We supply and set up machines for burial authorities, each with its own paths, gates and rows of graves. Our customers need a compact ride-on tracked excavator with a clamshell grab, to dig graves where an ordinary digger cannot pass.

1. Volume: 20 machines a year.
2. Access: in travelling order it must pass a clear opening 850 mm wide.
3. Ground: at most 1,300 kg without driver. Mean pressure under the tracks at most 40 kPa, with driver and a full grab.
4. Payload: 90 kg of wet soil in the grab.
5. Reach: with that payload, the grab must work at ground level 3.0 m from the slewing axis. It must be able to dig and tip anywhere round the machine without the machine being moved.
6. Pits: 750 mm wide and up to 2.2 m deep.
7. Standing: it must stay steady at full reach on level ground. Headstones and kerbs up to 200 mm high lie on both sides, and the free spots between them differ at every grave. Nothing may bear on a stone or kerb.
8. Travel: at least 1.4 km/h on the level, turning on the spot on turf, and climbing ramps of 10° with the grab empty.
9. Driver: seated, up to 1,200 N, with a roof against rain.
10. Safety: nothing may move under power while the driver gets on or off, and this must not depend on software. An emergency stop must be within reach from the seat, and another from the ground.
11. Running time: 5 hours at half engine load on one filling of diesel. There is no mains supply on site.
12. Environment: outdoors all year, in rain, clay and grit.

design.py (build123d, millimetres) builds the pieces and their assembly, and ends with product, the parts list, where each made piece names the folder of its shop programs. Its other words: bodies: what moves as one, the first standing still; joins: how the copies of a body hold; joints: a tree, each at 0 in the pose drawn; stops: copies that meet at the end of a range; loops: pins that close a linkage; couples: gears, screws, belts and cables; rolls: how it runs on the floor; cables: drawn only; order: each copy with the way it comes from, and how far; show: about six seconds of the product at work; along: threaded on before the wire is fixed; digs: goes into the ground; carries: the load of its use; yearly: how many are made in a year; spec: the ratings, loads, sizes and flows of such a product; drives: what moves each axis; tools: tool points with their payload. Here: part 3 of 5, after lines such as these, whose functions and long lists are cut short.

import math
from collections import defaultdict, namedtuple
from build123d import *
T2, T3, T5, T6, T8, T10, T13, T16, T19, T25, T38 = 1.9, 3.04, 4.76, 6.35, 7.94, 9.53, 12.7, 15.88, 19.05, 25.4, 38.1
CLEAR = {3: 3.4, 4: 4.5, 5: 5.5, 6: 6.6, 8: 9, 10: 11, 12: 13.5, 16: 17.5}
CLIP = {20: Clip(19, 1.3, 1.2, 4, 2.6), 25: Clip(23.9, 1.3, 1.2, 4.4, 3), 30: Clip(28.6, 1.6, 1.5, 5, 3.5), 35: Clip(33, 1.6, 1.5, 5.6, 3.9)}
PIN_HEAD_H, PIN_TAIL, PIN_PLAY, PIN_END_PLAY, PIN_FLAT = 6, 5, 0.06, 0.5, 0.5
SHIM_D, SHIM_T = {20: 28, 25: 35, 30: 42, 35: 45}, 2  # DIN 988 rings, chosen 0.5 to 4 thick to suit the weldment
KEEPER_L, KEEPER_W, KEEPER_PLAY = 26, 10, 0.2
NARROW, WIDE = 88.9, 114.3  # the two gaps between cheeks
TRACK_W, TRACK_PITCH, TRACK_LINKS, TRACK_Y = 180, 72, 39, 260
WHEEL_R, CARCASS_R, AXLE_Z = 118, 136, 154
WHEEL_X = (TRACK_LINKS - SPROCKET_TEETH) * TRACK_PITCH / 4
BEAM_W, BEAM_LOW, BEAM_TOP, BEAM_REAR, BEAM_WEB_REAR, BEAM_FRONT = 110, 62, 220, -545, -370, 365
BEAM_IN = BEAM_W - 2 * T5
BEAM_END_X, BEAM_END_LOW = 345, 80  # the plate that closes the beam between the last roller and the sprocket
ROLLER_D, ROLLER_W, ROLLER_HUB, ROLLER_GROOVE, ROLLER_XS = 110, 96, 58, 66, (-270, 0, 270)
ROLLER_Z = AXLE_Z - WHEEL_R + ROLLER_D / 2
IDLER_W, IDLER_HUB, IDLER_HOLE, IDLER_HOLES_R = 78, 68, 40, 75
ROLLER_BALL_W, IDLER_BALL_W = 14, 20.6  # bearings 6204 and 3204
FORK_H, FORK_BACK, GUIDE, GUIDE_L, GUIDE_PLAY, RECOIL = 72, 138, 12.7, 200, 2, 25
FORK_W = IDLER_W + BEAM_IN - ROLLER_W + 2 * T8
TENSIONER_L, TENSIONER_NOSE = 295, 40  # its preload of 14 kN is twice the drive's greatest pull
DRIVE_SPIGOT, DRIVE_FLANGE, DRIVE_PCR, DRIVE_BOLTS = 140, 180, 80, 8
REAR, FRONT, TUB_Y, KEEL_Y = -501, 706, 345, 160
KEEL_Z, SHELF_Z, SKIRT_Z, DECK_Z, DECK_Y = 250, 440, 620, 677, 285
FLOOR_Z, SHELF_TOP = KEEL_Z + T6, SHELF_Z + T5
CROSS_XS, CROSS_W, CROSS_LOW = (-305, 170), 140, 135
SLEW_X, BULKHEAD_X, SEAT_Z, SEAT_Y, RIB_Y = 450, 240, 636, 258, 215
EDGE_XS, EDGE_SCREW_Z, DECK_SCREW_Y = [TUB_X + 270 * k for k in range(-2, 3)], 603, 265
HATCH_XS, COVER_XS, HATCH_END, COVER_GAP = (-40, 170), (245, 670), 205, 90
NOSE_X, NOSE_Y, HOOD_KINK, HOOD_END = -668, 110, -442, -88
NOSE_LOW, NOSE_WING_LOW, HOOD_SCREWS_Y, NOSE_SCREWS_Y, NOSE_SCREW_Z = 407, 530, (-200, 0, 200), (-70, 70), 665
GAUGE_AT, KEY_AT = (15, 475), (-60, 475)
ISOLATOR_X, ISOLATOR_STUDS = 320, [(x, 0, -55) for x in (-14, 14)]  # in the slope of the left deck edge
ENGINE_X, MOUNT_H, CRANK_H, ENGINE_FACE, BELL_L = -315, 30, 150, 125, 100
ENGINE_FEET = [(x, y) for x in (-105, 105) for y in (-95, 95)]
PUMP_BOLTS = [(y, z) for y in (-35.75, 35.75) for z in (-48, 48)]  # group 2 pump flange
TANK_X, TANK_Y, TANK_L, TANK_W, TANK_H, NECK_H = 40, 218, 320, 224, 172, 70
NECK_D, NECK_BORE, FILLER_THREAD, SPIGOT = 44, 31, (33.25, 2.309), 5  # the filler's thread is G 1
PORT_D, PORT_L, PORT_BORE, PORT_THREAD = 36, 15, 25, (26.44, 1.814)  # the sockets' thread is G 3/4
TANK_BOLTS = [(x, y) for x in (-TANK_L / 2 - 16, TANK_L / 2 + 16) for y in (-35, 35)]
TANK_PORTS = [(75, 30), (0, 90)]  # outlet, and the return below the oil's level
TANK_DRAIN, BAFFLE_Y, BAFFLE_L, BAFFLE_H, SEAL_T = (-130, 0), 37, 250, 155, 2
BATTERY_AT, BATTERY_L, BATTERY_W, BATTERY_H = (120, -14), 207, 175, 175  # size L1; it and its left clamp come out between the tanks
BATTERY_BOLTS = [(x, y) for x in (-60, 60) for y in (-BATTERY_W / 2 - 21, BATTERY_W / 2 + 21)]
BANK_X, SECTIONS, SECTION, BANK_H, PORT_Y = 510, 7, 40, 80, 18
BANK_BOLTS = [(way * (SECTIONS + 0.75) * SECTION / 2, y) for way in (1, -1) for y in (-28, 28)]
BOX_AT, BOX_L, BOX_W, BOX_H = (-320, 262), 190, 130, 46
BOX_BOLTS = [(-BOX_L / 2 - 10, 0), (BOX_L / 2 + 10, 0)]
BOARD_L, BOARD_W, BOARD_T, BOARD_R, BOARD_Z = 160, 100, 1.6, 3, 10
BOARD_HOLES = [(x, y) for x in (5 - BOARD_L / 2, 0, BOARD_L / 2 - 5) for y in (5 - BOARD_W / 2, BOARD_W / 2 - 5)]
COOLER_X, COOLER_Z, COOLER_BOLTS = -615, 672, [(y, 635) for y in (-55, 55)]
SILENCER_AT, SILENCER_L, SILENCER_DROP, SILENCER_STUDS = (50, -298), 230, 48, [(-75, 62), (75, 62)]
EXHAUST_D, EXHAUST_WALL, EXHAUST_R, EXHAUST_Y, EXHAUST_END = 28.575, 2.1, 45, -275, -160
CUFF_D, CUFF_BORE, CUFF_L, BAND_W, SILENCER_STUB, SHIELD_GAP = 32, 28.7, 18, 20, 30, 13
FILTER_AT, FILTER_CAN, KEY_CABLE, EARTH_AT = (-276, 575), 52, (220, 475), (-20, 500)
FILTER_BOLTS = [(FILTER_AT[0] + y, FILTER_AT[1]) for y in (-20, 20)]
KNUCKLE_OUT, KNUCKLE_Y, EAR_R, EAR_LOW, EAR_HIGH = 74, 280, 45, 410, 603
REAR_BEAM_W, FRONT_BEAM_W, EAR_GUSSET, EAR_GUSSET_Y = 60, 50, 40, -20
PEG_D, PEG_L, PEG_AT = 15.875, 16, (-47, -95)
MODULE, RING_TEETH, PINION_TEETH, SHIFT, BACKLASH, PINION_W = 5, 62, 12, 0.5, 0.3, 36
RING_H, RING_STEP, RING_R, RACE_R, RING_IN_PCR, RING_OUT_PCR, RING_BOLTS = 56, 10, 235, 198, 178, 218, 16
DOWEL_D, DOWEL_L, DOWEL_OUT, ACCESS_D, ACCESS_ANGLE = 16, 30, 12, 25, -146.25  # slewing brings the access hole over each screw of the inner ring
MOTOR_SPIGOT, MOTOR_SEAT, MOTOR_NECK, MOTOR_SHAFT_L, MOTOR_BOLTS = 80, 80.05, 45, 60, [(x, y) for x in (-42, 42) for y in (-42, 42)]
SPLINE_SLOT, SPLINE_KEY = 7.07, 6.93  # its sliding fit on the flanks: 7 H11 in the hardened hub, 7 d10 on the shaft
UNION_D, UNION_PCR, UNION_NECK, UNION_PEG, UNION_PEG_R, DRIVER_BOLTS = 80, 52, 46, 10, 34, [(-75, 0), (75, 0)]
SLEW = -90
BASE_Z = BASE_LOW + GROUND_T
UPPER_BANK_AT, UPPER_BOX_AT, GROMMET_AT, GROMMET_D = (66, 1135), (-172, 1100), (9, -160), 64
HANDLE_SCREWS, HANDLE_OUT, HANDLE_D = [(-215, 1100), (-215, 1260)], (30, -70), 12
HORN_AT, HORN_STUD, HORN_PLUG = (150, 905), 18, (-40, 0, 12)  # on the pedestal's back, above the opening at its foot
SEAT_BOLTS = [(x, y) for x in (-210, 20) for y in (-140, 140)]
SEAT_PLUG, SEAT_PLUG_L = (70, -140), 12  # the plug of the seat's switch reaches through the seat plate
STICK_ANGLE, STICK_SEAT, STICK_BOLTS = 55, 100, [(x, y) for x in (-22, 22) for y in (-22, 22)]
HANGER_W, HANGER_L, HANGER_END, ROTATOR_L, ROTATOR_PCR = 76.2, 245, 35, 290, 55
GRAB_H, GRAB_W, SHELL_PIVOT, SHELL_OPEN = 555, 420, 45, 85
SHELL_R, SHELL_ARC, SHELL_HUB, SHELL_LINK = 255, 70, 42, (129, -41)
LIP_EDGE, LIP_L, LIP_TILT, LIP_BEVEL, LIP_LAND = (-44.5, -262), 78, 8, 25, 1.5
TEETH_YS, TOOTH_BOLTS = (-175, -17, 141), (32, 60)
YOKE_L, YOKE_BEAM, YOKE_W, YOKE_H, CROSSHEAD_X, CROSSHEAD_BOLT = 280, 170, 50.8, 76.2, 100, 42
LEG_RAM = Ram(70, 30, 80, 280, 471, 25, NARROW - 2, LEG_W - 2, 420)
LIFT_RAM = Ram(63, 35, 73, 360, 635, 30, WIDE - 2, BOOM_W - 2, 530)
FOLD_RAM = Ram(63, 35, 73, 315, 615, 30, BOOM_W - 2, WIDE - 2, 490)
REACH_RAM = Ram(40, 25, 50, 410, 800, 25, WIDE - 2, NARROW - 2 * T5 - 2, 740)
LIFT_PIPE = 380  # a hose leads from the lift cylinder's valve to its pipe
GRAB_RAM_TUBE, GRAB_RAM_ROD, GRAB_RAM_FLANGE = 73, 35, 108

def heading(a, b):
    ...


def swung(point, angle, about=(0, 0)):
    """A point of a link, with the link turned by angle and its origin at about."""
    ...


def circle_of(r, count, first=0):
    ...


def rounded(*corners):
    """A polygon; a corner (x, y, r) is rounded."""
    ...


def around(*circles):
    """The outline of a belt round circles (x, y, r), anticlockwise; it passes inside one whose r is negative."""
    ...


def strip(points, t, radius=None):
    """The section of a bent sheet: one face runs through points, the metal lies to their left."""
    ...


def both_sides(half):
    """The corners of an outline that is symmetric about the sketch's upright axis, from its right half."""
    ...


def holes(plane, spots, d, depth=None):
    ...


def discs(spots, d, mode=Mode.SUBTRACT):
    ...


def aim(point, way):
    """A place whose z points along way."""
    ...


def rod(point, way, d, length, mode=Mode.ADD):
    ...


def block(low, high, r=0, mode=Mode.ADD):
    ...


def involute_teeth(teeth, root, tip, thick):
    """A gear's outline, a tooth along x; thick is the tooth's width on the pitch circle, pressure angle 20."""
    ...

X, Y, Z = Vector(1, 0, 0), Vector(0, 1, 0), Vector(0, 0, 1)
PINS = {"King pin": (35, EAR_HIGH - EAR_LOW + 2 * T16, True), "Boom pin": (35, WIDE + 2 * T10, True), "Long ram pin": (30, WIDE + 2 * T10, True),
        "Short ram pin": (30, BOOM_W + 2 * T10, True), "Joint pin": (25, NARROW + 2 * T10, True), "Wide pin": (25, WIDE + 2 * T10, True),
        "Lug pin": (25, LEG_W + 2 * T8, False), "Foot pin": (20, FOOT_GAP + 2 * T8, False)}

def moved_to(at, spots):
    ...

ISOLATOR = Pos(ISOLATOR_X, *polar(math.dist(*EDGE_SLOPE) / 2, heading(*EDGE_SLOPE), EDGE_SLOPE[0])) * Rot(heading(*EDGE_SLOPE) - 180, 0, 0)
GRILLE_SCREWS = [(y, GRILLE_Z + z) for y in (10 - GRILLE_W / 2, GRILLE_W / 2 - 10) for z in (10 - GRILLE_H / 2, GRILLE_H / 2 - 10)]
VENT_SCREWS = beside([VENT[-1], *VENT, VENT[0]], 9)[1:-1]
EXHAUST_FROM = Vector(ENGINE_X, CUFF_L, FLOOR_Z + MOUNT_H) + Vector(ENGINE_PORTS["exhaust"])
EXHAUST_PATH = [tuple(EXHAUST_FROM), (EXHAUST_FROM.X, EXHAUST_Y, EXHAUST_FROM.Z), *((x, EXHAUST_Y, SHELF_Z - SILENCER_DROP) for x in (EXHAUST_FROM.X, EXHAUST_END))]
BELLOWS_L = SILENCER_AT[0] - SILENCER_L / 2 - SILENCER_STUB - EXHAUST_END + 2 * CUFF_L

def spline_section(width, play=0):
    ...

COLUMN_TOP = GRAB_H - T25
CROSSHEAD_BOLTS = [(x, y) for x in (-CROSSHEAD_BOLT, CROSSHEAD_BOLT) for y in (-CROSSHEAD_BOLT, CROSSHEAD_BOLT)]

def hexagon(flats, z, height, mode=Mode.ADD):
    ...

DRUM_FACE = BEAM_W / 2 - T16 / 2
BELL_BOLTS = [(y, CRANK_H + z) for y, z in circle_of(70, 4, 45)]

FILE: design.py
BATTERY_POLES = [(x, 45, BATTERY_H) for x in (-75, 75)]


def make_battery():
    with BuildPart() as battery:
        block((-BATTERY_L / 2, -BATTERY_W / 2, 0), (BATTERY_L / 2, BATTERY_W / 2, 10.5))
        block((-BATTERY_L / 2, 12 - BATTERY_W / 2, 0), (BATTERY_L / 2, BATTERY_W / 2 - 12, BATTERY_H - 18), 4)
        for side in (1, -1):  # the middle notch of the B13 ledge
            rod((0, side * BATTERY_W / 2, 0), Z, 12, 10.5, Mode.SUBTRACT)
        for pole in BATTERY_POLES:
            rod(pole, -Z, 18, 22)
    return battery.part


def make_battery_clamp():
    with BuildPart() as clamp:
        with BuildSketch(Plane.YZ):  # bears on the battery's B13 foot ledge
            add(strip([(-10, 10.5), (4, 10.5), (4, 0), (34, 0)], T2))
        extrude(amount=80, both=True)
        rod((0, 0, 11), -Z, 11.6, 8)
        holes(Plane.XY, [(x, BATTERY_BOLTS[1][1] - BATTERY_W / 2) for x, _ in BATTERY_BOLTS[::2]], CLEAR[6])
    return clamp.part


def bank_port(k, side):
    """The mouth of a hose tail on section k; side is 1 or -1."""
    return ((k - (SECTIONS - 1) / 2) * SECTION, side * PORT_Y, BANK_H + 18)


BANK_PLUG, BANK_RETURN = (-(SECTIONS + 1) * SECTION / 2, -70, BANK_H + 12), ((SECTIONS + 1) * SECTION / 2 - 2, 0, BANK_H + 18)


def make_valve_bank():
    """Section 0 has the inlet, the relief, the unloading valve and the outlet; the end plate has a return port; a rail leads all coils to one plug."""
    half = (SECTIONS + 1.5) * SECTION / 2
    with BuildPart() as bank:
        block((-half, -42, 0), (half, 42, BANK_H - 12), 3)
        for k in range(SECTIONS):
            x = bank_port(k, 1)[0]
            block((x - SECTION / 2 + 1, -48, 4), (x + SECTION / 2 - 1, 48, BANK_H))
            for side in (1, -1):
                rod(bank_port(k, side), -Z, 19, 20)
                rod((x, side * 45, 36), side * Y, 36, 68)  # coil
        for y in (-88, 88):
            block((BANK_PLUG[0], y - 11, 50), (half - SECTION, y + 11, 70))
        block((BANK_PLUG[0] - 10, -99, 50), (BANK_PLUG[0] + 10, 99, 74))
        rod(BANK_PLUG, -Z, 20, 20)
        rod(BANK_RETURN, -Z, 19, 32)
        holes(Plane.XY, BANK_BOLTS, 8, 16)
    return bank.part


def make_return_filter():
    """Origin on its mounting face; the can hangs down."""
    with BuildPart() as unit:
        block((0, -38, -18), (FILTER_CAN + 40, 38, 22), 4)
        rod((FILTER_CAN, 0, -18), -Z, 76, 92)
        fillet(unit.edges().group_by(Axis.Z)[0], 12)
        rod((FILTER_CAN, 0, 0), Y, 20, 54)
        rod((80, 0, 0), X, 20, 22)
        holes(Plane.YZ, [(y - FILTER_AT[0], 0) for y, _ in FILTER_BOLTS], 8, 16)
    return unit.part


COOLER_PORTS = [(42, y, 28) for y in (-82, 82)]


def make_oil_cooler():
    with BuildPart() as cooler:
        for y in (-82, 82):
            block((-22, y - 16, 0), (22, y + 16, 225), 4)
        for k in range(14):
            block((-20, -70, 20 + 14.5 * k), (20, 70, 27 + 14.5 * k))
        block((-22, -70, 0), (22, 70, 18))
        rod((20, 0, 135), X, 168, 42)
        rod((30, 0, 135), X, 158, 40, Mode.SUBTRACT)
        rod((30, 0, 135), X, 70, 42)  # fan motor
        for port in COOLER_PORTS:
            rod(port, -X, 20, 24)
        holes(Plane.XY, [(0, y) for y, _ in COOLER_BOLTS], 8, 15)
    return cooler.part


def make_tail_silencer():
    """Origin on the underside of the shelf; its feet are slotted, so that it slides into the bellows."""
    half, inlet = SILENCER_L / 2, EXHAUST_Y - SILENCER_AT[1]
    with BuildPart() as can:
        with BuildSketch(Plane.YZ):
            with Locations((0, -SILENCER_DROP)):
                SlotOverall(92, 50)
        extrude(amount=half, both=True)
        fillet(can.faces().filter_by(Axis.X).edges(), 6)
        for way in (1, -1):
            rod((way * half, -way * inlet, -SILENCER_DROP), way * X, EXHAUST_D, SILENCER_STUB)
            rod((way * half, -way * inlet, -SILENCER_DROP), way * X, 25, SILENCER_STUB, Mode.SUBTRACT)
        for x, y in SILENCER_STUDS:
            block((x - 12, y - 17, -T2 - 3), (x + 12, y + 12, -T2))
            block((x - 12, y - 17, -SILENCER_DROP), (x + 12, y - 14, -T2))
            block((x - 12, y - 3.5, -T2 - 3), (x + 3.5, y + 3.5, -T2), mode=Mode.SUBTRACT)
    return can.part


def make_exhaust_bellows():
    """Lets the engine shake on its mounts."""
    with BuildPart() as bellows:
        rod((0, 0, 0), Z, CUFF_D, BELLOWS_L)
        with Locations(*[(0, 0, BELLOWS_L / 2 + 8 * k) for k in range(-3, 4)]):
            Torus(CUFF_D / 2 + 1, 2.5)
        Hole(CUFF_BORE / 2)
    return bellows.part


def make_exhaust_clamp():
    """A stepped band: it grips the cuff above z = 0, and the pipe below."""
    with BuildPart() as clamp:
        Cylinder(CUFF_D / 2 + 1, BAND_W)
        block((CUFF_D / 2, -9, -6), (CUFF_D / 2 + 11, 9, 6), 2)
        rod((CUFF_D / 2 + 6, -16, 0), Y, 6, 32)
        Hole(EXHAUST_D / 2)
        rod((0, 0, 0), Z, CUFF_D, BAND_W, Mode.SUBTRACT)
    return clamp.part


def make_filler_cap():
    with BuildPart() as cap:
        rod((0, 0, 0), Z, 56, 24)
        fillet(cap.edges().group_by(Axis.Z)[-1], 4)
        holes(Plane.XY, circle_of(31, 8), 10)
        rod((0, 0, 0), -Z, FILLER_THREAD[0], 14)
        rod((0, 0, 0), -Z, 4, NECK_H + TANK_H - 40)  # dipstick
    return cap.part


LID_SCREWS = [(x, y) for x in (6 - BOX_L / 2, BOX_L / 2 - 6) for y in (6 - BOX_W / 2, BOX_W / 2 - 6)]
BOX_PLUGS = [(way * (BOX_L / 2 + 14), y, 30) for way in (1, -1) for y in (-42, -21, 21, 42)]


def make_box_base():
    with BuildPart() as box:
        with BuildSketch():
            RectangleRounded(BOX_L, BOX_W, 6)
        extrude(amount=BOX_H)
        block((3 - BOX_L / 2, 3 - BOX_W / 2, 3), (BOX_L / 2 - 3, BOX_W / 2 - 3, BOX_H), mode=Mode.SUBTRACT)
        block((-BOX_L / 2 - 20, -12, 0), (BOX_L / 2 + 20, 12, 3))
        for x, y in LID_SCREWS:
            rod((x, y, 0), Z, 11, BOX_H)
        for x, y in BOARD_HOLES:
            rod((x, y, 0), Z, 7, BOARD_Z)
        for plug in BOX_PLUGS:  # glands
            rod(plug, -plug[0] * X, 18, 15)
            rod(plug, -plug[0] * X, 8.2, 18, Mode.SUBTRACT)
        holes(Plane.XY.offset(BOX_H), LID_SCREWS, 4, 12)
        holes(Plane.XY.offset(BOARD_Z), BOARD_HOLES, 3, 8)
        holes(Plane.XY, BOX_BOLTS, CLEAR[6])
    return box.part


def make_box_lid():
    with BuildPart() as lid:
        with BuildSketch():
            RectangleRounded(BOX_L, BOX_W, 6)
            discs(LID_SCREWS, CLEAR[4])
        extrude(amount=3)
    return lid.part


def make_grommet():
    with BuildPart() as grommet:
        rod((0, 0, -3), Z, GROMMET_D + 10, T6 + 6)
        fillet(grommet.edges().filter_by(GeomType.CIRCLE), 2)
        rod((0, 0, 0), Z, GROMMET_D + 10, T6, Mode.SUBTRACT)
        rod((0, 0, 0), Z, GROMMET_D, T6)
        Hole(GROMMET_D / 2 - 5)
    return grommet.part


def make_access_plug():
    with BuildPart() as plug:
        rod((0, 0, 0), Z, ACCESS_D + 5, 3)
        rod((0, 0, 0), -Z, ACCESS_D + 0.8, 12)
        chamfer(plug.edges().group_by(Axis.Z)[0], 1)
    return plug.part


def make_panel_handle():
    """A bow that leans to the side; origin on the panel's face."""
    (y, low), (_, high), (out, aside) = *HANDLE_SCREWS, HANDLE_OUT
    with BuildPart() as handle:
        with BuildLine() as path:
            FilletPolyline((10, y, low), (out, y + aside, low), (out, y + aside, high), (10, y, high), radius=16)
        with BuildSketch(Plane(path.line @ 0, z_dir=path.line % 0)):
            Circle(HANDLE_D / 2)
        sweep(path=path.line)
        for foot in HANDLE_SCREWS:
            rod((0, *foot), X, 18, 20)
        holes(Plane.YZ, HANDLE_SCREWS, 6, 14)
    return handle.part


def make_gauge():
    with BuildPart() as gauge:
        rod((0, 0, 0), Z, 63, 28)
        fillet(gauge.edges().group_by(Axis.Z)[-1], 3)
        rod((0, 0, 28), -Z, 54, 1.5, Mode.SUBTRACT)
        rod((0, 0, 0), -Z, 20, 22)
    return gauge.part


def make_panel_nut(d):
    with BuildPart() as nut:
        hexagon(d + 5, 0, 4)
        Hole(d / 2)
    return nut.part


def panel_switch():
    """The body of a switch for a 22.3 hole; origin on the panel's face."""
    with BuildPart() as body:
        rod((0, 0, 0), Z, 29.5, 11)
        fillet(body.edges().group_by(Axis.Z)[-1], 1.2)
        rod((0, 0, 0), -Z, 22, 14)
        block((-7.5, -7.5, -47), (7.5, 7.5, -14))
        rod((0, 0, 11), -Z, 18.2, 12, Mode.SUBTRACT)
    return body.part


def make_key_switch():
    return panel_switch()


def make_key():
    with BuildPart() as key:
        rod((0, 0, -1), Z, 18, 13)
        block((-1.2, -11, 12), (1.2, 11, 34), 1)
    return key.part


def make_isolator_body():
    """Origin on the panel's face; it goes in from behind."""
    with BuildPart() as body:
        rod((0, 0, -T3), -Z, 50, 36)
        rod((0, 0, -T3), Z, 22, 12)
        for stud in ISOLATOR_STUDS:
            rod(stud, Z, 8, 18)
        rod((0, 0, -8), Z, 14.2, 20, Mode.SUBTRACT)
    return body.part


def make_isolator_key():
    with BuildPart() as key:
        rod((0, 0, -8), Z, 14, 20)
        block((-10, -3, 10), (10, 3, 30), 2)
    return key.part


def make_stop_button_body():
    return panel_switch()


def make_stop_button_head():
    with BuildPart() as head:
        rod((0, 0, 20), Z, 40, 19)
        fillet(head.edges().group_by(Axis.Z)[-1], 9)
        rod((0, 0, 4), Z, 18, 18)
    return head.part


def make_console_switch():
    with BuildPart() as switch:
        rod((0, 0, -0.5), -Z, 12, 45)
    return switch.part


def make_slew_inner_ring():
    pitch = MODULE * RING_TEETH / 2
    with BuildPart() as ring:
        rod((0, 0, 0), Z, 2 * RACE_R - 2, RING_H - RING_STEP)
        with Locations((0, 0, RING_H / 2)):
            Torus(RACE_R, 9.9)  # the balls
        rod((0, 0, 0), Z, 2 * (pitch + MODULE * (1.25 + SHIFT)) + 2, RING_STEP, Mode.SUBTRACT)
        with BuildSketch():
            with Locations(Rot(0, 0, -90)):
                add(involute_teeth(RING_TEETH, pitch - MODULE * (0.8 - SHIFT), pitch + MODULE * (1.25 + SHIFT), MODULE * (math.pi / 2 + 2 * SHIFT * math.tan(math.radians(20))) + BACKLASH))
        extrude(amount=RING_H, mode=Mode.SUBTRACT)
        bolts = circle_of(RING_IN_PCR, RING_BOLTS, 11.25)
        holes(Plane.XY, bolts, CLEAR[12])
        holes(Plane.XY.offset(RING_H - RING_STEP), bolts, 20, 13)
        holes(Plane.XY, circle_of(RING_IN_PCR, 2), DOWEL_D + 0.1, DOWEL_OUT + 2)
    return ring.part


def make_slew_outer_ring():
    with BuildPart() as ring:
        rod((0, 0, RING_STEP), Z, 2 * RING_R, RING_H - RING_STEP)
        chamfer(ring.edges().filter_by(GeomType.CIRCLE), 1)
        Hole(RACE_R + 1)
        with Locations((0, 0, RING_H / 2)):
            Torus(RACE_R, 10, mode=Mode.SUBTRACT)
        holes(Plane.XY.offset(RING_H), circle_of(RING_OUT_PCR, RING_BOLTS, 11.25), 12, 24)
        holes(Plane.XY.offset(RING_H), circle_of(RING_OUT_PCR, 2), DOWEL_D + 0.1, DOWEL_OUT + 2)
    return ring.part


UNION_TOP = BASE_Z - SEAT_Z
UNION_LOW_PORTS = [(-UNION_D / 2, 0, -75), (-UNION_D / 2, 0, -110), (UNION_D / 2, 0, -75)]  # return, pressure, and the return way's second port
UNION_HIGH_PORTS = [(x, 0, UNION_TOP + 48) for x in (-12, 12)]


def make_union_housing():
    with BuildPart() as housing:
        rod((0, 0, 0), Z, 2 * UNION_PCR + 20, 10)
        rod((0, 0, 0), -Z, UNION_D, 130)
        rod((0, 0, -130), -Z, 46, 45)  # slip ring
        for port in UNION_LOW_PORTS:
            rod(port, -port[0] * X, 19, 10)
        rod((0, 0, 10), -Z, 50.1, 120, Mode.SUBTRACT)
        rod((0, 0, -100), -Z, 60, 10.2, Mode.SUBTRACT)
        holes(Plane.XY, circle_of(UNION_PCR, 4, 45), CLEAR[8])
    return housing.part


def make_union_spindle():
    with BuildPart() as spindle:
        rod((0, 0, -100.1), -Z, 59.8, 9.8)
        rod((0, 0, -101), Z, 50, 130)
        rod((0, 0, 24), Z, UNION_D, UNION_TOP - 27)
        rod((0, 0, UNION_TOP - 3), Z, UNION_NECK, 33)
        rod((UNION_PEG_R, 0, UNION_TOP - 3), Z, UNION_PEG, 16)
        for port in UNION_HIGH_PORTS:
            rod(port, -Z, 20, 20)
    return spindle.part


MOTOR_PORTS = [(56, y, 165) for y in (-14, 14)]


def make_slew_motor():
    """From the flange up: two taper roller bearings, the spring brake, the motor."""
    with BuildPart() as motor:
        with BuildSketch():
            RectangleRounded(108, 108, 12)
        extrude(amount=15)
        rod((0, 0, 0), -Z, MOTOR_SPIGOT - 0.1, 18)
        rod((0, 0, 15), Z, 96, 90)
        rod((0, 0, 105), Z, 88, 110)
        block((30, -28, 108), (68, 28, 147), 3)
        for port in MOTOR_PORTS:
            rod(port, -Z, 19, 20)
        holes(Plane.XY, MOTOR_BOLTS, CLEAR[12])
        rod((0, 0, -18), Z, MOTOR_NECK + 0.1, 58.2, Mode.SUBTRACT)
        rod((0, 0, 30), Z, MOTOR_NECK + 10, 10.2, Mode.SUBTRACT)
    return motor.part

def make_slew_motor_shaft():
    shoulder = PINION_W - MOTOR_SHAFT_L - 0.5
    with BuildPart() as shaft:
        with BuildSketch(Plane.XY.offset(-MOTOR_SHAFT_L)):
            add(spline_section(SPLINE_KEY, 0.04))
        extrude(amount=PINION_W)
        rod((0, 0, shoulder), Z, MOTOR_NECK, 40 - shoulder)
        rod((0, 0, 30.2), Z, MOTOR_NECK + 9.8, 9.8)
        rod((0, 0, -MOTOR_SHAFT_L), Z, 8, 20, Mode.SUBTRACT)
    return shaft.part


def make_seat():
    """Origin on the seat plate, under the slew axis."""
    with BuildPart() as seat:
        with BuildSketch(Plane.XZ):
            add(rounded((-300, 0, 45), (108, 0, 25), (108, 98, 40), (-225, 78, 50), (-285, 390, 30), (-352, 380, 30)))
        extrude(amount=228, both=True)
        with BuildSketch(Plane.YZ):
            add(rounded(*both_sides([(228, -20), (228, 230, 200), (190, 386, 80)])))
        extrude(amount=400, both=True, mode=Mode.INTERSECT)
        for y in range(-120, 121, 60):  # seams of the backrest
            rod((-234, y, 130), (-60, 0, 312), 10, 190, Mode.SUBTRACT)
        holes(Plane.XY, SEAT_BOLTS, 8, 20)
        rod((*SEAT_PLUG, 2), -Z, 16, SEAT_PLUG_L + 2)
    return seat.part


def make_joystick_base():
    with BuildPart() as base:
        block((-28, -28, 0), (28, 28, 5), 2)
        rod((0, 0, 0), -Z, 42, 48)
        with Locations((0, 0, 2)):
            Sphere(15.1, mode=Mode.SUBTRACT)
        holes(Plane.XY, STICK_BOLTS, CLEAR[4])
    return base.part


def make_joystick_lever():
    with BuildPart() as lever:
        with Locations((0, 0, 2)):
            Sphere(15)
        with BuildSketch(Plane.XZ):
            add(rounded((0, 10), (6, 10), (6, 45), (13, 52), (18, 125, 14), (0, 125)))
        revolve(axis=Axis.Z)
    return lever.part


def make_work_lamp():
    """Origin at its fixing screw; it shines along x."""
    with BuildPart() as lamp:
        block((-16, -4, -16), (16, 0, 60))
        block((-16, -62, 56), (16, 0, 60))
        rod((0, -52, 60), Z, 22, 45)
        with BuildSketch(Plane((0, -52, 142))):
            add(rounded((-38, 0), (30, 0), (30, 56, 5), (-2, 56, 20), (-38, 32, 20)))
        revolve(axis=Axis((0, -52, 142), X))
        holes(Plane.XZ, [(0, 0)], CLEAR[8], 5)
    return lamp.part


def make_horn():
    """Origin at the root of its stud; it sounds along z."""
    with BuildPart() as horn:
        with BuildSketch(Plane.XZ):
            add(rounded((0, 0), (21, 0, 2), (21, 22), (45, 26, 2), (45, 42, 5), (0, 42)))
        revolve(axis=Axis.Z)
        rod((0, 0, 0), -Z, 8, HORN_STUD)
        rod(HORN_PLUG, X, 16, 22)
    return horn.part


CLAMP_YS, CLAMP_H, BLOCK_H = (-36, -23, -10, 10, 23, 36), 24, 29
BLOCK_YS = CLAMP_YS[1:-1]


def hose_clamp(lanes, high):
    half = lanes[-1] + 6.6
    with BuildPart() as clamp:
        block((-14, -half, 0), (14, half, high))
        holes(Plane.YZ, [(y, high / 2) for y in lanes], 12.2)
        holes(Plane.XY, [(0, 0)], CLEAR[6])
    return clamp.part


def make_hose_clamp():
    return hose_clamp(CLAMP_YS, CLAMP_H)


def make_hose_block():
    return hose_clamp(BLOCK_YS, BLOCK_H)


def ram_port(ram, side):
    """The mouth of a hose tail on the load-holding valve. The legs' valves sit at mid-length and have tails to both sides."""
    if ram is LEG_RAM:
        return (ram.barrel / 2 + 11 * side, 30, ram.tube / 2 + 8)
    if ram is REACH_RAM:
        return (8, 11 * side, 58)
    return (ram.pin + 8, 11 * side, ram.tube / 2 + 11)


def cross_tube(ram, x, width):
    """An eye, drawn in one with its two bushes."""
    rod((x, -width / 2, 0), Y, ram.pin + 20, width)
    rod((x, -width / 2, 0), Y, ram.pin, width, Mode.SUBTRACT)


def ram_barrel(ram):
    """The base pin lies along y at the origin, the rod points to +x, valve and pipe lie toward +z."""
    r, start = ram.tube / 2, ram.pin / 2 + 12
    with BuildPart() as barrel:
        rod((start, 0, 0), X, ram.tube, ram.barrel - start)
        chamfer(barrel.edges().filter_by(GeomType.CIRCLE), 3)
        rod((0, 0, 0), X, ram.pin + 12, start + 1)
        pipe = LIFT_PIPE if ram is LIFT_RAM else start + 25
        rod((pipe, 0, r + 8), X, 10, ram.barrel - 35 - pipe)
        for x in (start + 25, ram.barrel - 35):
            rod((x, 0, 0), Z, 20, r + 15)
        for side in (1, -1):
            x, y, z = ram_port(ram, side)
            if ram is LEG_RAM:
                block((x - 12, -18, r - 8), (x + 12, 18, r + 18))
                rod((x, y, z), -Y, 16, 2 * y)
            elif ram is REACH_RAM:
                block((-6, -21, 16), (start + 20, 21, r + 15))
                rod((x, y, z), -Z, 16, 24)
            else:
                block((x + 16, -22, r - 10), (x + 70, 22, r + 22))
                rod((x, y, z), X, 17, 18)
        cross_tube(ram, 0, ram.base_w)
        rod((start + 10, 0, 0), X, ram.bore, ram.stroke + 36, Mode.SUBTRACT)
        rod((start + 10, 0, 0), X, ram.rod + 0.1, ram.barrel, Mode.SUBTRACT)
    return barrel.part


def ram_rod(ram):
    """Drawn closed, in the barrel's coordinates."""
    tail = ram.pin / 2 + 22
    with BuildPart() as piston:
        rod((tail, 0, 0), X, ram.bore - 0.1, 36)
        rod((tail, 0, 0), X, ram.rod, ram.closed - tail)
        if ram is LEG_RAM:
            rod((ram.closed, 0, 0), Z, 11, ram.pin / 2 + 14)
            rod((ram.closed, 0, 0), Z, 6.5, ram.pin / 2 + 24)  # grease nipple
        cross_tube(ram, ram.closed, ram.rod_w)
    return piston.part


def make_leg_barrel():
    return ram_barrel(LEG_RAM)


def make_leg_rod():
    return ram_rod(LEG_RAM)


def make_lift_barrel():
    return ram_barrel(LIFT_RAM)


def make_lift_rod():
    return ram_rod(LIFT_RAM)


def make_fold_barrel():
    return ram_barrel(FOLD_RAM)


def make_fold_rod():
    return ram_rod(FOLD_RAM)


def make_reach_barrel():
    return ram_barrel(REACH_RAM)


def make_reach_rod():
    return ram_rod(REACH_RAM)


def crosshead_z(opening):
    x, z = swung(SHELL_LINK, opening, (SHELL_PIVOT, 0))
    return z + math.sqrt(YOKE_L ** 2 - (x - CROSSHEAD_X) ** 2)


GRAB_STROKE = crosshead_z(SHELL_OPEN) - crosshead_z(0)
GRAB_RAM_HEAD, GRAB_RAM_FLOOR, GRAB_ROD_END = 88, -190, 24
GRAB_RAM_PORTS = [(side * 54, 0, 62) for side in (1, -1)]


def make_grab_barrel():
    """Origin under its flange; the rod points up."""
    with BuildPart() as barrel:
        rod((0, 0, GRAB_RAM_FLOOR - 14), Z, GRAB_RAM_TUBE, GRAB_RAM_HEAD - GRAB_RAM_FLOOR + 14)
        chamfer(barrel.edges().filter_by(GeomType.CIRCLE), 3)
        with BuildSketch():
            RectangleRounded(GRAB_RAM_FLANGE, GRAB_RAM_FLANGE, 10)
        extrude(amount=18)
        rod(GRAB_RAM_PORTS[0], -X, 17, 2 * GRAB_RAM_PORTS[0][0])
        holes(Plane.XY, CROSSHEAD_BOLTS, CLEAR[10])
        rod((0, 0, GRAB_RAM_FLOOR), Z, 63, GRAB_STROKE + 46, Mode.SUBTRACT)
        rod((0, 0, 0), Z, GRAB_RAM_ROD + 0.1, GRAB_RAM_HEAD, Mode.SUBTRACT)
    return barrel.part


def make_grab_rod():
    """Origin at the shoulder of its M24 end."""
    length = COLUMN_TOP - crosshead_z(SHELL_OPEN) - T38 / 2 - GRAB_RAM_FLOOR - 5
    with BuildPart() as piston:
        rod((0, 0, 0), Z, 24, GRAB_ROD_END)
        rod((0, 0, 0), -Z, GRAB_RAM_ROD, length)
        rod((0, 0, -length), Z, 62.9, 36)
    return piston.part


ROTATOR_IN, ROTATOR_OUT = [(74, y, -135) for y in (-21, -7, 7, 21)], [(side * 68, 0, 22 - ROTATOR_L) for side in (1, -1)]


def make_rotator_stator():
    """Origin at its pin, which lies along x."""
    with BuildPart() as stator:
        rod((0, 0, -128), -Z, 136, 122)
        fillet(stator.edges().filter_by(GeomType.CIRCLE), 6)
        for x in (-NARROW / 2 - T10, NARROW / 2):
            with BuildSketch(Plane.YZ.offset(x)):
                add(around((0, 0, 30), (-34, -130, 0), (34, -130, 0)))
            extrude(amount=T10)
        block((-NARROW / 2, -30, -130), (NARROW / 2, 30, -62))
        block((50, -31, -165), (86, 31, -135), 3)  # oil inlets
        ledge = -25 / 2 - PIN_FLAT - KEEPER_PLAY
        block((-NARROW / 2 - T10 - T6, -KEEPER_L / 2, ledge - KEEPER_W), (-NARROW / 2, KEEPER_L / 2, ledge))  # stops the pin turning
        holes(Plane.YZ, [(0, 0)], 25)
        rod((0, 0, -250), Z, 60.1, 70.2, Mode.SUBTRACT)
        rod((0, 0, -220), Z, 100, 40.2, Mode.SUBTRACT)
    return stator.part


def make_rotator_rotor():
    with BuildPart() as rotor:
        rod((0, 0, -219.9), Z, 99.8, 39.9)
        rod((0, 0, -219), -Z, 60, 40)
        rod((0, 0, -252), -Z, 90, ROTATOR_L - 252)
        rod((0, 0, -ROTATOR_L), Z, 136, 16)
        rod(ROTATOR_OUT[0], -X, 16, 2 * ROTATOR_OUT[0][0])
        holes(Plane.XY.offset(8 - ROTATOR_L), circle_of(ROTATOR_PCR, 4, 45), 10, 8)
    return rotor.part


def make_tooth():
    """Origin under the lip's edge; it points to -x."""
    with BuildPart() as tooth:
        with BuildSketch(Plane.XZ):
            add(rounded((LIP_L, 0), (0, 0), (-46, -3), (-46, -6), (5, -20, 30), (LIP_L, -16, 6)))
        extrude(amount=14, both=True)
        holes(Plane.XY, [(x, 0) for x in TOOTH_BOLTS], 10)
    return tooth.part


# ---------------------------------------------------------------- Putting it together

PLACES, BODIES, JOINS, ASIDE = defaultdict(list), defaultdict(list), [], []
JOINTS, LOOPS, COUPLES, DRIVES, STOPS = [], [], [], [], []
FRAMES, PIN_SEATS = {}, {}
SCREWS = {"Bolt": "ISO4017", "Cap screw": "ISO4762", "Button screw": "ISO7380"}
HERE = Location()


def spot(frame, point=(0, 0, 0)):
    return [round(v, 3) for v in (frame * Pos(*point)).position]


def pointing(frame, way):
    return [round(v, 6) for v in (frame * Pos(*way)).position - frame.position]


def facing(point, way, x_way):
    return Plane(point, x_dir=x_way, z_dir=way).location


def link(point, angle=0):
    """The frame of a link that swings in the upright plane, at (x, z), raised by angle."""
    return Pos(point[0], 0, point[1]) * Rot(0, -angle, 0)


class Group:
    """Pieces that go together in this order. Places and ways are in the group's frame."""

    def __init__(self, name, frame, body):
        self.name, self.frame, self.body, self.steps = name, frame, body, []
        FRAMES[name] = frame

    def copy(self, piece, place=HERE, body=None):
        PLACES[piece].append(self.frame * place)
        name = f"{piece}-{len(PLACES[piece])}"
        BODIES[body or self.body].append(name)
        return name

    def step(self, copies, *moves):
        """moves: how the copies leave their place again, one straight move after the other."""
        step = {"put": copies}
        if len(moves) == 1:
            step |= {"from": pointing(self.frame, moves[0].normalized()), "travel": round(moves[0].length)}
        elif moves:
            step["path"] = [pointing(self.frame, move) for move in moves]
        self.steps.append(step)
        return copies

    def put(self, piece, place=HERE, *moves, body=None, **joins):
        return self.joined(self.step([self.copy(piece, place, body)], *moves), joins)[0]

    @staticmethod
    def joined(copies, joins):
        for kind, others in joins.items():
            JOINS.extend([name, other, kind] for name in copies for other in ([others] if isinstance(others, str) else others))
        return copies

    def take(self, group, *moves):
        ASIDE.append({"group": group.name, "steps": group.steps})
        self.step([f"@{group.name}"], *moves)

    def pair(self, piece, gap, thick, at=HERE, travel=300, **joins):
        """Two upright plates with a gap between them, the near one first."""
        return [self.put(piece, at * Pos(0, side * (gap + thick) / 2, 0), side * travel * Y, **joins) for side in (-1, 1)]

    def screws(self, piece, points, way, *moves, at=HERE, body=None, **joins):
        """Screws or nuts at points of the frame at; way is where their heads look. Screws in tapped holes get thread locker."""
        out = Vector(pointing(at, way))
        return self.joined(self.step([self.copy(piece, at * aim(point, way), body) for point in points], *(moves or [out * 150])), joins)

    def bushes(self, boss, d, length, at):
        """A bush is sold oversize for an H7 seat, and drawn as pressed in."""
        for way in (1, -1):
            self.put(f"Bush {d}", at * aim((0, 0, way * length / 2), way * Z), Vector(pointing(at, way * Z)) * 100, press=boss)

    def keeper(self, name, piece, point, way, toward, cheek, paint="Dark"):
        """The seat of a pin about point, with its head toward way; the keeper is welded to the cheek beside the head's flat, and painted with it."""
        d, grip, _ = PINS[piece]
        at = facing(Vector(point) + way * grip / 2, way, toward)
        PIN_SEATS[name] = piece, self.frame * at, self.body
        self.put(f"{paint} pin keeper", at * Pos(d / 2 + PIN_FLAT + KEEPER_PLAY, 0, 0), way * 400, weld=cheek)

    def pin(self, name):
        """The pin of a seat, with its shim, circlip and grease nipple."""
        piece, seat, body = PIN_SEATS[name]
        (d, grip, greased), at = PINS[piece], self.frame.inverse() * seat
        way = Vector(pointing(at, Z))
        self.put(piece, at, way * 400, body=body)
        self.put(f"Shim {d}", at * Pos(0, 0, -grip - SHIM_T), -way * 30, body=body)
        self.put(f"Circlip {d}", at * Pos(0, 0, -grip - SHIM_T - PIN_END_PLAY - CLIP[d].slot), -way * 30, body=body)
        if greased:
            self.screws("Grease nipple", [(0, 0, PIN_HEAD_H)], Z, way * 400, at=at, body=body)


def joint(name, kind, on, moves, frame, axis, **more):
    JOINTS.append({"name": name, "type": kind, "on": on, "moves": moves, "at": spot(frame), "axis": pointing(frame, axis), **more})


def drive(name, by, rated, peak, speed, brake=True):
    """At 170 bar."""
    DRIVES.append({"joint": name, "by": by, "rated": rated, "peak": peak, "speed": speed, "brake": brake})


def in_plane(point):
    return (point[0], 0, point[1])


def fit_ram(group, name, kind, ram, frame, base, eye, valve, on, moves):
    """A cylinder between two points of frame's upright plane, its valve to the left (1) or right of its direction."""
    at, out = frame * link(base, heading(base, eye)) * Rot(90 - 90 * valve, 0, 0), math.dist(base, eye) - ram.closed
    barrel, piston = f"{name} barrel", f"{name} rod"
    FRAMES[barrel] = at
    copies = [group.copy(f"{kind} barrel", at, barrel), group.copy(f"{kind} rod", at * Pos(out, 0, 0), piston)]
    group.step(copies, Vector(pointing(at, Z)) * 900)
    group.pin(barrel)
    group.pin(piston)
    joint(barrel, "hinge", on, barrel, at, Y)
    joint(piston, "slide", barrel, piston, at, X, range=[round(-out, 1), round(ram.stroke - out, 1)])
    LOOPS.append({"between": [piston, moves], "at": spot(frame, in_plane(eye)), "axis": pointing(frame, Y)})
    return copies


machine = Group("machine", HERE, "chassis")
SIDES = {"right": -1, "left": 1}
ENDS = {"rear": -1, "front": 1}
KNUCKLE_X = {-1: REAR - KNUCKLE_OUT, 1: FRONT + KNUCKLE_OUT}
STOP_X = FORK_BACK + TENSIONER_L - WHEEL_X
EARS, TURRET = {}, Pos(SLEW_X, 0, 0) * Rot(0, 0, SLEW)


def weld_chassis(g):
    floor = g.put("Floor", Pos(0, 0, KEEL_Z))
    tub = []
    for name, side in SIDES.items():
        wall = Group(f"{name} tub side", HERE, g.body)
        tub.append(wall.put(f"{name.title()} tub side", weld=floor))
        wall.screws("Clinch nut", [(x, side * (TUB_Y - T5), EDGE_SCREW_Z) for x in EDGE_XS], -side * Y, press=tub[-1])
        g.take(wall, side * 400 * Y)
    g.screws("Weld stud", [(*p, SHELF_Z) for p in moved_to(SILENCER_AT, SILENCER_STUDS)], -Z, weld=tub[0])
    members = [g.put("Cross member", Pos(x, 0, 0), -300 * Z, weld=[floor, *tub]) for x in CROSS_XS]
    ends = {-1: g.put("Rear plate", Pos(REAR, 0, 0), -200 * X, weld=[floor, *tub]), 1: g.put("Front plate", Pos(FRONT - T16, 0, 0), 200 * X, weld=[floor, *tub])}
    bulkhead = g.put("Bulkhead", Pos(BULKHEAD_X, 0, 0), 400 * Z, weld=tub)
    ribs = [g.put("Seat rib", Pos(0, side * RIB_Y, 0), 300 * Z, weld=[bulkhead, ends[1]]) for side in (1, -1)]
    g.put("Ring seat", Pos(SLEW_X, 0, SEAT_Z), 200 * Z, weld=[bulkhead, ends[1], *ribs])
    for name, side in SIDES.items():
        frame = Group(f"{name} track frame", Pos(0, side * TRACK_Y, 0), g.body)
        top = frame.put("Track top", Pos(0, 0, BEAM_TOP))
        walls = dict(zip((-1, 1), frame.pair("Track side", BEAM_IN, T5, weld=top)))
        for y, beam in walls.items():
            for z in (1, -1):
                frame.put("Guide bar", Pos(BEAM_REAR + GUIDE_L / 2, y * (BEAM_IN - GUIDE) / 2, AXLE_Z + z * (FORK_H + GUIDE + GUIDE_PLAY) / 2), -300 * X, weld=beam)
        frame.put("Spring stop", Pos(STOP_X, 0, AXLE_Z), -200 * Z, weld=[top, *walls.values()])
        frame.put("Track end", Pos(BEAM_END_X, 0, AXLE_Z), -200 * Z, weld=[top, *walls.values()])
        frame.put("Motor plate", Pos(WHEEL_X, -side * (BEAM_W + T16) / 2, AXLE_Z), -side * 100 * Y, weld=walls[-side])
        g.take(frame, side * 400 * Y)
        JOINS.extend([walls[-side], member, "weld"] for member in members)
        for place, end in ENDS.items():
            EARS[end, side] = [g.put(piece, facing((KNUCKLE_X[end], side * KNUCKLE_Y, z), end * side * Z, end * X), end * 200 * X, weld=ends[end])
                               for piece, z in (("Lower ear", EAR_LOW - T16 / 2), ("Upper ear", EAR_HIGH + T16 / 2))]
            g.put("Swing stop", Pos(KNUCKLE_X[end] + end * PEG_AT[0], side * (KNUCKLE_Y + PEG_AT[1]), EAR_LOW + PEG_L / 2), 400 * Z, weld=EARS[end, side][0])
            root = (KNUCKLE_X[end] - end * KNUCKLE_OUT, side * (KNUCKLE_Y + EAR_GUSSET_Y), EAR_HIGH + T16)
            g.put("Ear gusset", facing(root, Z, end * X), 200 * Z, weld=[EARS[end, side][1], ends[end]])
            g.keeper(f"{place} {name} swing", "King pin", (KNUCKLE_X[end], side * KNUCKLE_Y, (EAR_LOW + EAR_HIGH) / 2), Z, -end * X, EARS[end, side][1])
    beam = g.put("Rear beam", Pos(REAR, 0, EAR_HIGH), 200 * Z, weld=[ends[-1], EARS[-1, -1][1], EARS[-1, 1][1]])
    g.put("Front beam", Pos(FRONT + FRONT_BEAM_W, 0, EAR_HIGH), 200 * Z, weld=[ends[1], EARS[1, -1][1], EARS[1, 1][1]])
    front = Group("nose", HERE, g.body)
    nose = front.put("Nose", weld=[ends[-1], beam])
    front.screws("Clinch nut", [(NOSE_X + T2 + T3, y, NOSE_SCREW_Z) for y in NOSE_SCREWS_Y], X, press=nose)
    g.take(front, 500 * Z)
    g.put("Rail", HERE, -500 * X, weld=ends[-1])


def wheel_on_axle(name, piece, width, frame, on):
    """The bearings are sealed on both sides and greased for life."""
    g = Group(name, frame, on)
    wheel = hub = g.put("Idler hub" if piece == "Idler" else piece, body=name)
    if piece == "Idler":
        wheel = g.put("Idler disc", HERE, 100 * Z, body=name, weld=hub)
    axle = g.copy(f"{piece} axle")
    bearing, bearing_w = ("Idler bearing", IDLER_BALL_W) if piece == "Idler" else ("Bearing", ROLLER_BALL_W)
    for way in (1, -1):
        if way < 0:
            g.step([axle], -200 * Z)
        at = aim((0, 0, way * (width / 2 - bearing_w - 1)), way * Z)
        _, outer = g.step([g.copy(f"{bearing} inner ring", at), g.copy(f"{bearing} outer ring", at, name)], way * 100 * Z)
        JOINS.append([outer, hub, "press"])
    for way in (1, -1):
        g.put("Axle spacer", aim((0, 0, way * (width / 2 - 1)), way * Z), way * 30 * Z)
    joint(name, "hinge", on, name, Pos(frame.position), Y)
    return g, wheel


def fit_track(g, name, side):
    y, fork_body = side * TRACK_Y, f"{name} idler fork"
    unit = Group(f"{name} idler unit", Pos(-WHEEL_X, y, AXLE_Z), fork_body)
    unit.pair("Fork arm", FORK_W - 2 * T8, T8, weld=unit.put("Fork back", Pos(FORK_BACK, 0, 0)))
    at = facing((FORK_BACK, 0, 0), X, side * Y)
    tensioner = unit.step([unit.copy("Tensioner body", at, "chassis"), unit.copy("Tensioner ram", at)], 100 * X)
    unit.screws("Bolt M12x30", [(FORK_BACK - T10, 0, 0)], -X, -250 * X)
    joint(f"{name} recoil", "slide", "chassis", fork_body, unit.frame, X, range=[0, RECOIL], holds_by=tensioner)
    wheel, idler = wheel_on_axle(f"{name} idler", "Idler", IDLER_W, unit.frame * aim((0, 0, 0), Y), fork_body)
    unit.take(wheel, -300 * X)
    for way in (1, -1):
        unit.screws("Bolt M10x25", [(0, way * FORK_W / 2, 0)], way * Y)
    g.take(unit, -600 * X)
    g.screws("Nut M16", [(STOP_X + T13, y, AXLE_Z)], X, 30 * X, -200 * Z)
    wheels = [(f"{name} idler", idler)]
    for k, x in enumerate(ROLLER_XS, 1):
        wheel, roller = wheel_on_axle(f"{name} roller {k}", "Roller", ROLLER_W, aim((x, y, ROLLER_Z), Y), "chassis")
        g.take(wheel, -200 * Z)
        wheels.append((wheel.name, roller))
    for way in (1, -1):
        g.screws("Bolt M10x20", [(x, y + way * BEAM_W / 2, ROLLER_Z) for x in ROLLER_XS], way * Y, way * 40 * Y, -150 * Z)
    face, body = (WHEEL_X, y - side * BEAM_W / 2, AXLE_Z), f"{name} sprocket"
    case, drum = facing(face, side * Y, X), facing(face, side * Y, -Z)
    by = g.step([g.copy("Travel drive case", case), g.copy("Travel drive drum", drum, body)], side * 350 * Y)
    g.screws("Cap screw M10x30", [(*p, -T16) for p in circle_of(DRIVE_PCR, DRIVE_BOLTS, 22.5)], -Z, at=case)
    sprocket = g.put("Sprocket", drum * Pos(0, 0, BEAM_W / 2), side * 200 * Y, body=body)
    g.screws("Cap screw M10x30", [(*p, DRUM_FACE + T16) for p in circle_of(DRIVE_PCR, DRIVE_BOLTS)], Z, at=drum, body=body)
    track = g.put("Track", Pos(0, y, AXLE_Z))
    g.steps[-1]["in_place"] = "wound"  # the endless track is levered on from the side, with the idler let back
    joint(f"{name} track", "hinge", "chassis", body, Pos(face), Y)
    drive(f"{name} track", by, 740, 870, 203)
    COUPLES.extend({"follows": hinge, "drive": f"{name} track", "between": [copy, sprocket], "belt": track} for hinge, copy in wheels)


ENGINE = Pos(ENGINE_X, 0, FLOOR_Z + MOUNT_H)
PUMP = ENGINE * Pos(ENGINE_FACE + BELL_L, 0, CRANK_H)
BATTERY, LOWER_BANK, LOWER_BOX = Pos(*BATTERY_AT, FLOOR_Z), Pos(BANK_X, 0, FLOOR_Z), Pos(*BOX_AT, SHELF_TOP)
COOLER, FILTER, SILENCER = Pos(COOLER_X, 0, COOLER_Z), Pos(REAR + T16, *FILTER_AT), Pos(*SILENCER_AT, SHELF_Z)
UNION = Pos(SLEW_X, 0, SEAT_Z) * Rot(0, 0, 90)


def power_pack():
    g = Group("power pack", ENGINE, "chassis")
    face = facing((ENGINE_FACE, 0, CRANK_H), X, Z)
    g.step([g.copy("Engine"), g.copy("Crankshaft", face, "crank")])
    g.screws("Engine mount", [(*p, 0) for p in ENGINE_FEET], -Z)
    g.put("Coupling", face, 150 * X, body="crank")
    g.put("Bell housing", Pos(face.position), 250 * X)
    for y, z in BELL_BOLTS:
        g.screws("Bolt M8x25", [(ENGINE_FACE + 12, y, z)], X, 30 * X, 5 * y * Y)
    end = (ENGINE_FACE + BELL_L, 0, CRANK_H)
    g.step([g.copy("Pump", Pos(end)), g.copy("Pump shaft", facing(end, -X, Z), "crank")], 150 * X)
    g.screws("Cap screw M8x30", [(16, *p) for p in PUMP_BOLTS], X, at=Pos(end))
    joint("engine", "hinge", "chassis", "crank", ENGINE * face, Z)
    return g


def tank(name, side):
    g = Group(name, Pos(TANK_X, side * TANK_Y, SHELF_TOP), "chassis")
    base = g.put("Tank base")
    ported = g.put("Tank port end", Pos(T2 / 2 - TANK_L / 2, 0, 0) * Rot(0, 0, 90 + 90 * side), -100 * X, weld=base)
    if name == "oil tank":
        g.put("Tank baffle", Pos(T2 - TANK_L / 2, -side * BAFFLE_Y, T3), 250 * Z, weld=[base, ported])
    shell = g.put("Tank shell", HERE, 250 * Z, weld=[base, ported])
    g.put("Tank blind end", Pos(TANK_L / 2 - T2 / 2, 0, 0), 100 * X, weld=[base, shell])
    for y, z in TANK_PORTS:
        g.put("Tank socket", aim((-TANK_L / 2, -side * y, z), -X), -60 * X, weld=ported)
    drain = aim((*TANK_DRAIN, T3 - SPIGOT), -Z)
    g.put("Tank socket", drain, -60 * Z, weld=base)
    g.put("Filler neck", Pos(0, 0, TANK_H), 60 * Z, weld=shell)
    g.screws("Sealing ring", [(0, 0, PORT_L)], Z, at=drain)
    g.screws("Drain plug", [(0, 0, PORT_L + SEAL_T)], Z, at=drain)
    g.put("Filler cap", Pos(0, 0, TANK_H + NECK_H), 250 * Z)
    return g


def fit_exhaust(g):
    cuff = facing(Vector(EXHAUST_PATH[-1]) - CUFF_L * X, X, -Z)
    down = Group("down pipe", HERE, "chassis")
    pipe = down.put("Exhaust pipe")
    down.put("Exhaust clamp", facing(EXHAUST_FROM - CUFF_L * Y, Y, Z), 40 * Y, clamp=[pipe, "Engine-1"])
    band = down.put("Exhaust clamp", cuff, 40 * X, clamp=pipe)
    g.take(down, -(CUFF_L + 2) * Y, 600 * Z)
    bellows = g.put("Exhaust bellows", cuff, 30 * X, -300 * Y)
    JOINS.append([band, bellows, "clamp"])
    band = g.put("Exhaust clamp", cuff * facing((0, 0, BELLOWS_L), -Z, X), 30 * X, -300 * Y, clamp=bellows)
    g.put("Heat shield", SILENCER, -20 * Z, -300 * Y)
    JOINS.append([band, g.put("Tail silencer", SILENCER, SILENCER_STUB * X, -30 * Z, -300 * Y), "clamp"])
    g.screws("Flange nut", [(*p, -T2 - 3) for p in SILENCER_STUDS], -Z, -85 * Z, -200 * Y, at=SILENCER)


def driver_box(name, frame, body):
    g = Group(name, frame, body)
    g.put("Box base")
    g.put("Driver board", Pos(0, 0, BOARD_Z), 80 * Z)
    g.screws("Cap screw M3x8", [(*p, BOARD_Z + BOARD_T) for p in BOARD_HOLES], Z)
    g.put("Box lid", Pos(0, 0, BOX_H), 50 * Z)
    g.screws("Button screw M4x12", [(*p, BOX_H + 3) for p in LID_SCREWS], Z)
    return g


def fit_power(g):
    g.put("Valve bank", LOWER_BANK, 100 * Z, 450 * X)
    g.screws("Bolt M8x20", [(*p, -T6) for p in BANK_BOLTS], -Z, -300 * Z, at=LOWER_BANK)
    g.screws("Bolt M8x12", [(BULKHEAD_X, *EARTH_AT)], -X, -40 * X, 400 * Z)
    g.put("Battery", BATTERY, 600 * Z)
    for turn in (0, 180):
        g.put("Battery clamp", BATTERY * Rot(0, 0, turn) * Pos(0, BATTERY_W / 2, 0), 600 * Z)
    g.screws("Cap screw M6x8", [(*p, T2) for p in BATTERY_BOLTS], Z, 600 * Z, at=BATTERY)
    g.put("Return filter", FILTER, 400 * Z)
    g.screws("Bolt M8x30", [(REAR, *p) for p in FILTER_BOLTS], -X, -250 * X)
    g.screws("Cable gland", [(REAR + T16, *KEY_CABLE)], X, 30 * X, 400 * Z)
    g.take(power_pack(), 600 * Z)
    g.screws("Nut M8", [(*p, -MOUNT_H - T6) for p in ENGINE_FEET], -Z, -300 * Z, at=ENGINE)
    g.take(driver_box("lower box", LOWER_BOX, "chassis"), 400 * Z)
    g.screws("Cap screw M6x16", [(*p, 3) for p in BOX_BOLTS], Z, 400 * Z, at=LOWER_BOX)
    g.screws("Nut M6", [(*p, -T5) for p in BOX_BOLTS], -Z, -40 * Z, 300 * Y, at=LOWER_BOX)
    for name, side in (("oil tank", -1), ("fuel tank", 1)):
        g.take(tank(name, side), 400 * Z)
        feet = moved_to((TANK_X, side * TANK_Y), TANK_BOLTS)
        g.screws("Bolt M8x20", [(*p, SHELF_TOP + T3) for p in feet], Z, 400 * Z)
        for foot in feet:
            g.screws("Nut M8", [(*foot, SHELF_Z)], -Z, -40 * Z, side * 300 * Y)
    fit_exhaust(g)
    cooler = Group("cooler", HERE, "chassis")
    cooler.put("Cooler bracket")
    cooler.put("Oil cooler", COOLER, 100 * Z)
    cooler.screws("Bolt M8x16", [(COOLER_X, y, COOLER_Z - T5) for y, _ in COOLER_BOLTS], -Z)
    g.take(cooler, 300 * Z)
    g.screws("Bolt M8x16", [(REAR - T5, *p) for p in COOLER_BOLTS], -X, -80 * X, -600 * Z)
    gauge, lock = aim((NOSE_X + T2, *GAUGE_AT), -X), facing((NOSE_X + T2, *KEY_AT), -X, Y)
    g.put("Gauge", gauge, -300 * X)
    g.put("Gauge nut", gauge * aim((0, 0, -T3), -Z), 40 * X, -500 * Z)
    switch = g.step([g.copy("Key switch", lock), g.copy("Key", lock, "key")], -300 * X)
    g.put("Switch nut", lock * aim((0, 0, -T3), -Z), 60 * X, -500 * Z)
    joint("key", "hinge", "chassis", "key", lock, -Z, range=[0, 90], holds_by=switch)


RING = TURRET * Pos(0, 0, SEAT_Z)


def fit_deck(g):
    g.step([g.copy("Union housing", UNION), g.copy("Union spindle", RING, "turret")], 300 * Z)
    g.screws("Cap screw M8x20", [(*p, 10) for p in circle_of(UNION_PCR, 4, 45)], Z, at=UNION)
    g.screws("Dowel", [(*p, 0) for p in circle_of(RING_IN_PCR, 2)], Z, at=RING, press="Ring seat-1")
    g.step([g.copy("Slew inner ring", RING), g.copy("Slew outer ring", RING, "turret")], 300 * Z)
    g.screws("Cap screw M12x50", [(*p, RING_H - RING_STEP - 13) for p in circle_of(RING_IN_PCR, RING_BOLTS, 11.25)], Z, at=RING)
    for name, side in SIDES.items():
        rim = Group(f"{name} deck edge", HERE, "chassis")
        edge = rim.put(f"{name.title()} deck edge")
        rim.screws("Clinch nut", [(x, side * DECK_SCREW_Y, DECK_Z - T3) for x in HATCH_XS + COVER_XS], -Z, press=edge)
        if side > 0:
            switch = rim.step([rim.copy("Isolator body", ISOLATOR), rim.copy("Isolator key", ISOLATOR, "isolator key")], Vector(pointing(ISOLATOR, Z)) * -100)
            rim.screws("Switch nut", [(0, 0, 0)], Z, at=ISOLATOR)
            joint("isolator key", "hinge", "chassis", "isolator key", ISOLATOR, Z, range=[0, 90], holds_by=switch)
        g.take(rim, 200 * Z)
        g.screws("Button screw M6x12", [(x, side * (TUB_Y + T3), EDGE_SCREW_Z) for x in EDGE_XS], side * Y)
        g.put("Deck cover", Pos(0, 0, DECK_Z + T5 / 2) * Rot(90 - 90 * side, 0, 0), side * 400 * Y)
    lid = Group("hatch", Pos(0, 0, DECK_Z), "chassis")
    hatch = lid.put("Hatch")
    lid.screws("Clinch nut", [(HOOD_END + 16, y, 0) for y in HOOD_SCREWS_Y], -Z, press=hatch)
    g.take(lid, 300 * Z)
    g.screws("Button screw M6x12", [(x, side * DECK_SCREW_Y, DECK_Z + T5) for x in HATCH_XS + COVER_XS for side in (1, -1)], Z)
    hood = Group("hood", HERE, "chassis")
    wall = hood.put("Hood wall")
    hood.put("Hood top", HERE, 200 * Z, weld=wall)
    hood.put("Nose grille", Pos(NOSE_X - T2, 0, 0), -50 * X)
    grilles = [(-X, [Vector(NOSE_X, *p) for p in GRILLE_SCREWS])]
    for side in (1, -1):
        hood.put("Side grille", Pos(0, side * (DECK_Y + T2 / 2), 0), side * 50 * Y)
        grilles.append((side * Y, [Vector(x, side * DECK_Y, z) for x, z in VENT_SCREWS]))
    for way, points in grilles:
        hood.screws("Button screw M4x10", [p + way * T2 for p in points], way)
        hood.screws("Nut M4", [p - way * T2 for p in points], -way, way * -30, -400 * Z)
    g.take(hood, 400 * Z)
    g.screws("Button screw M6x12", [(HOOD_END + 16, y, DECK_Z + T5 + T2) for y in HOOD_SCREWS_Y], Z)
    g.screws("Button screw M6x12", [(NOSE_X, y, NOSE_SCREW_Z) for y in NOSE_SCREWS_Y], -X)


# Each leg as it stands: its swing from the long axis, and the hole in which its extension is pinned
LEG_SETTING = {"rear right": (5, 1), "rear left": (4, 1), "front right": (4, 4), "front left": (4, 4)}
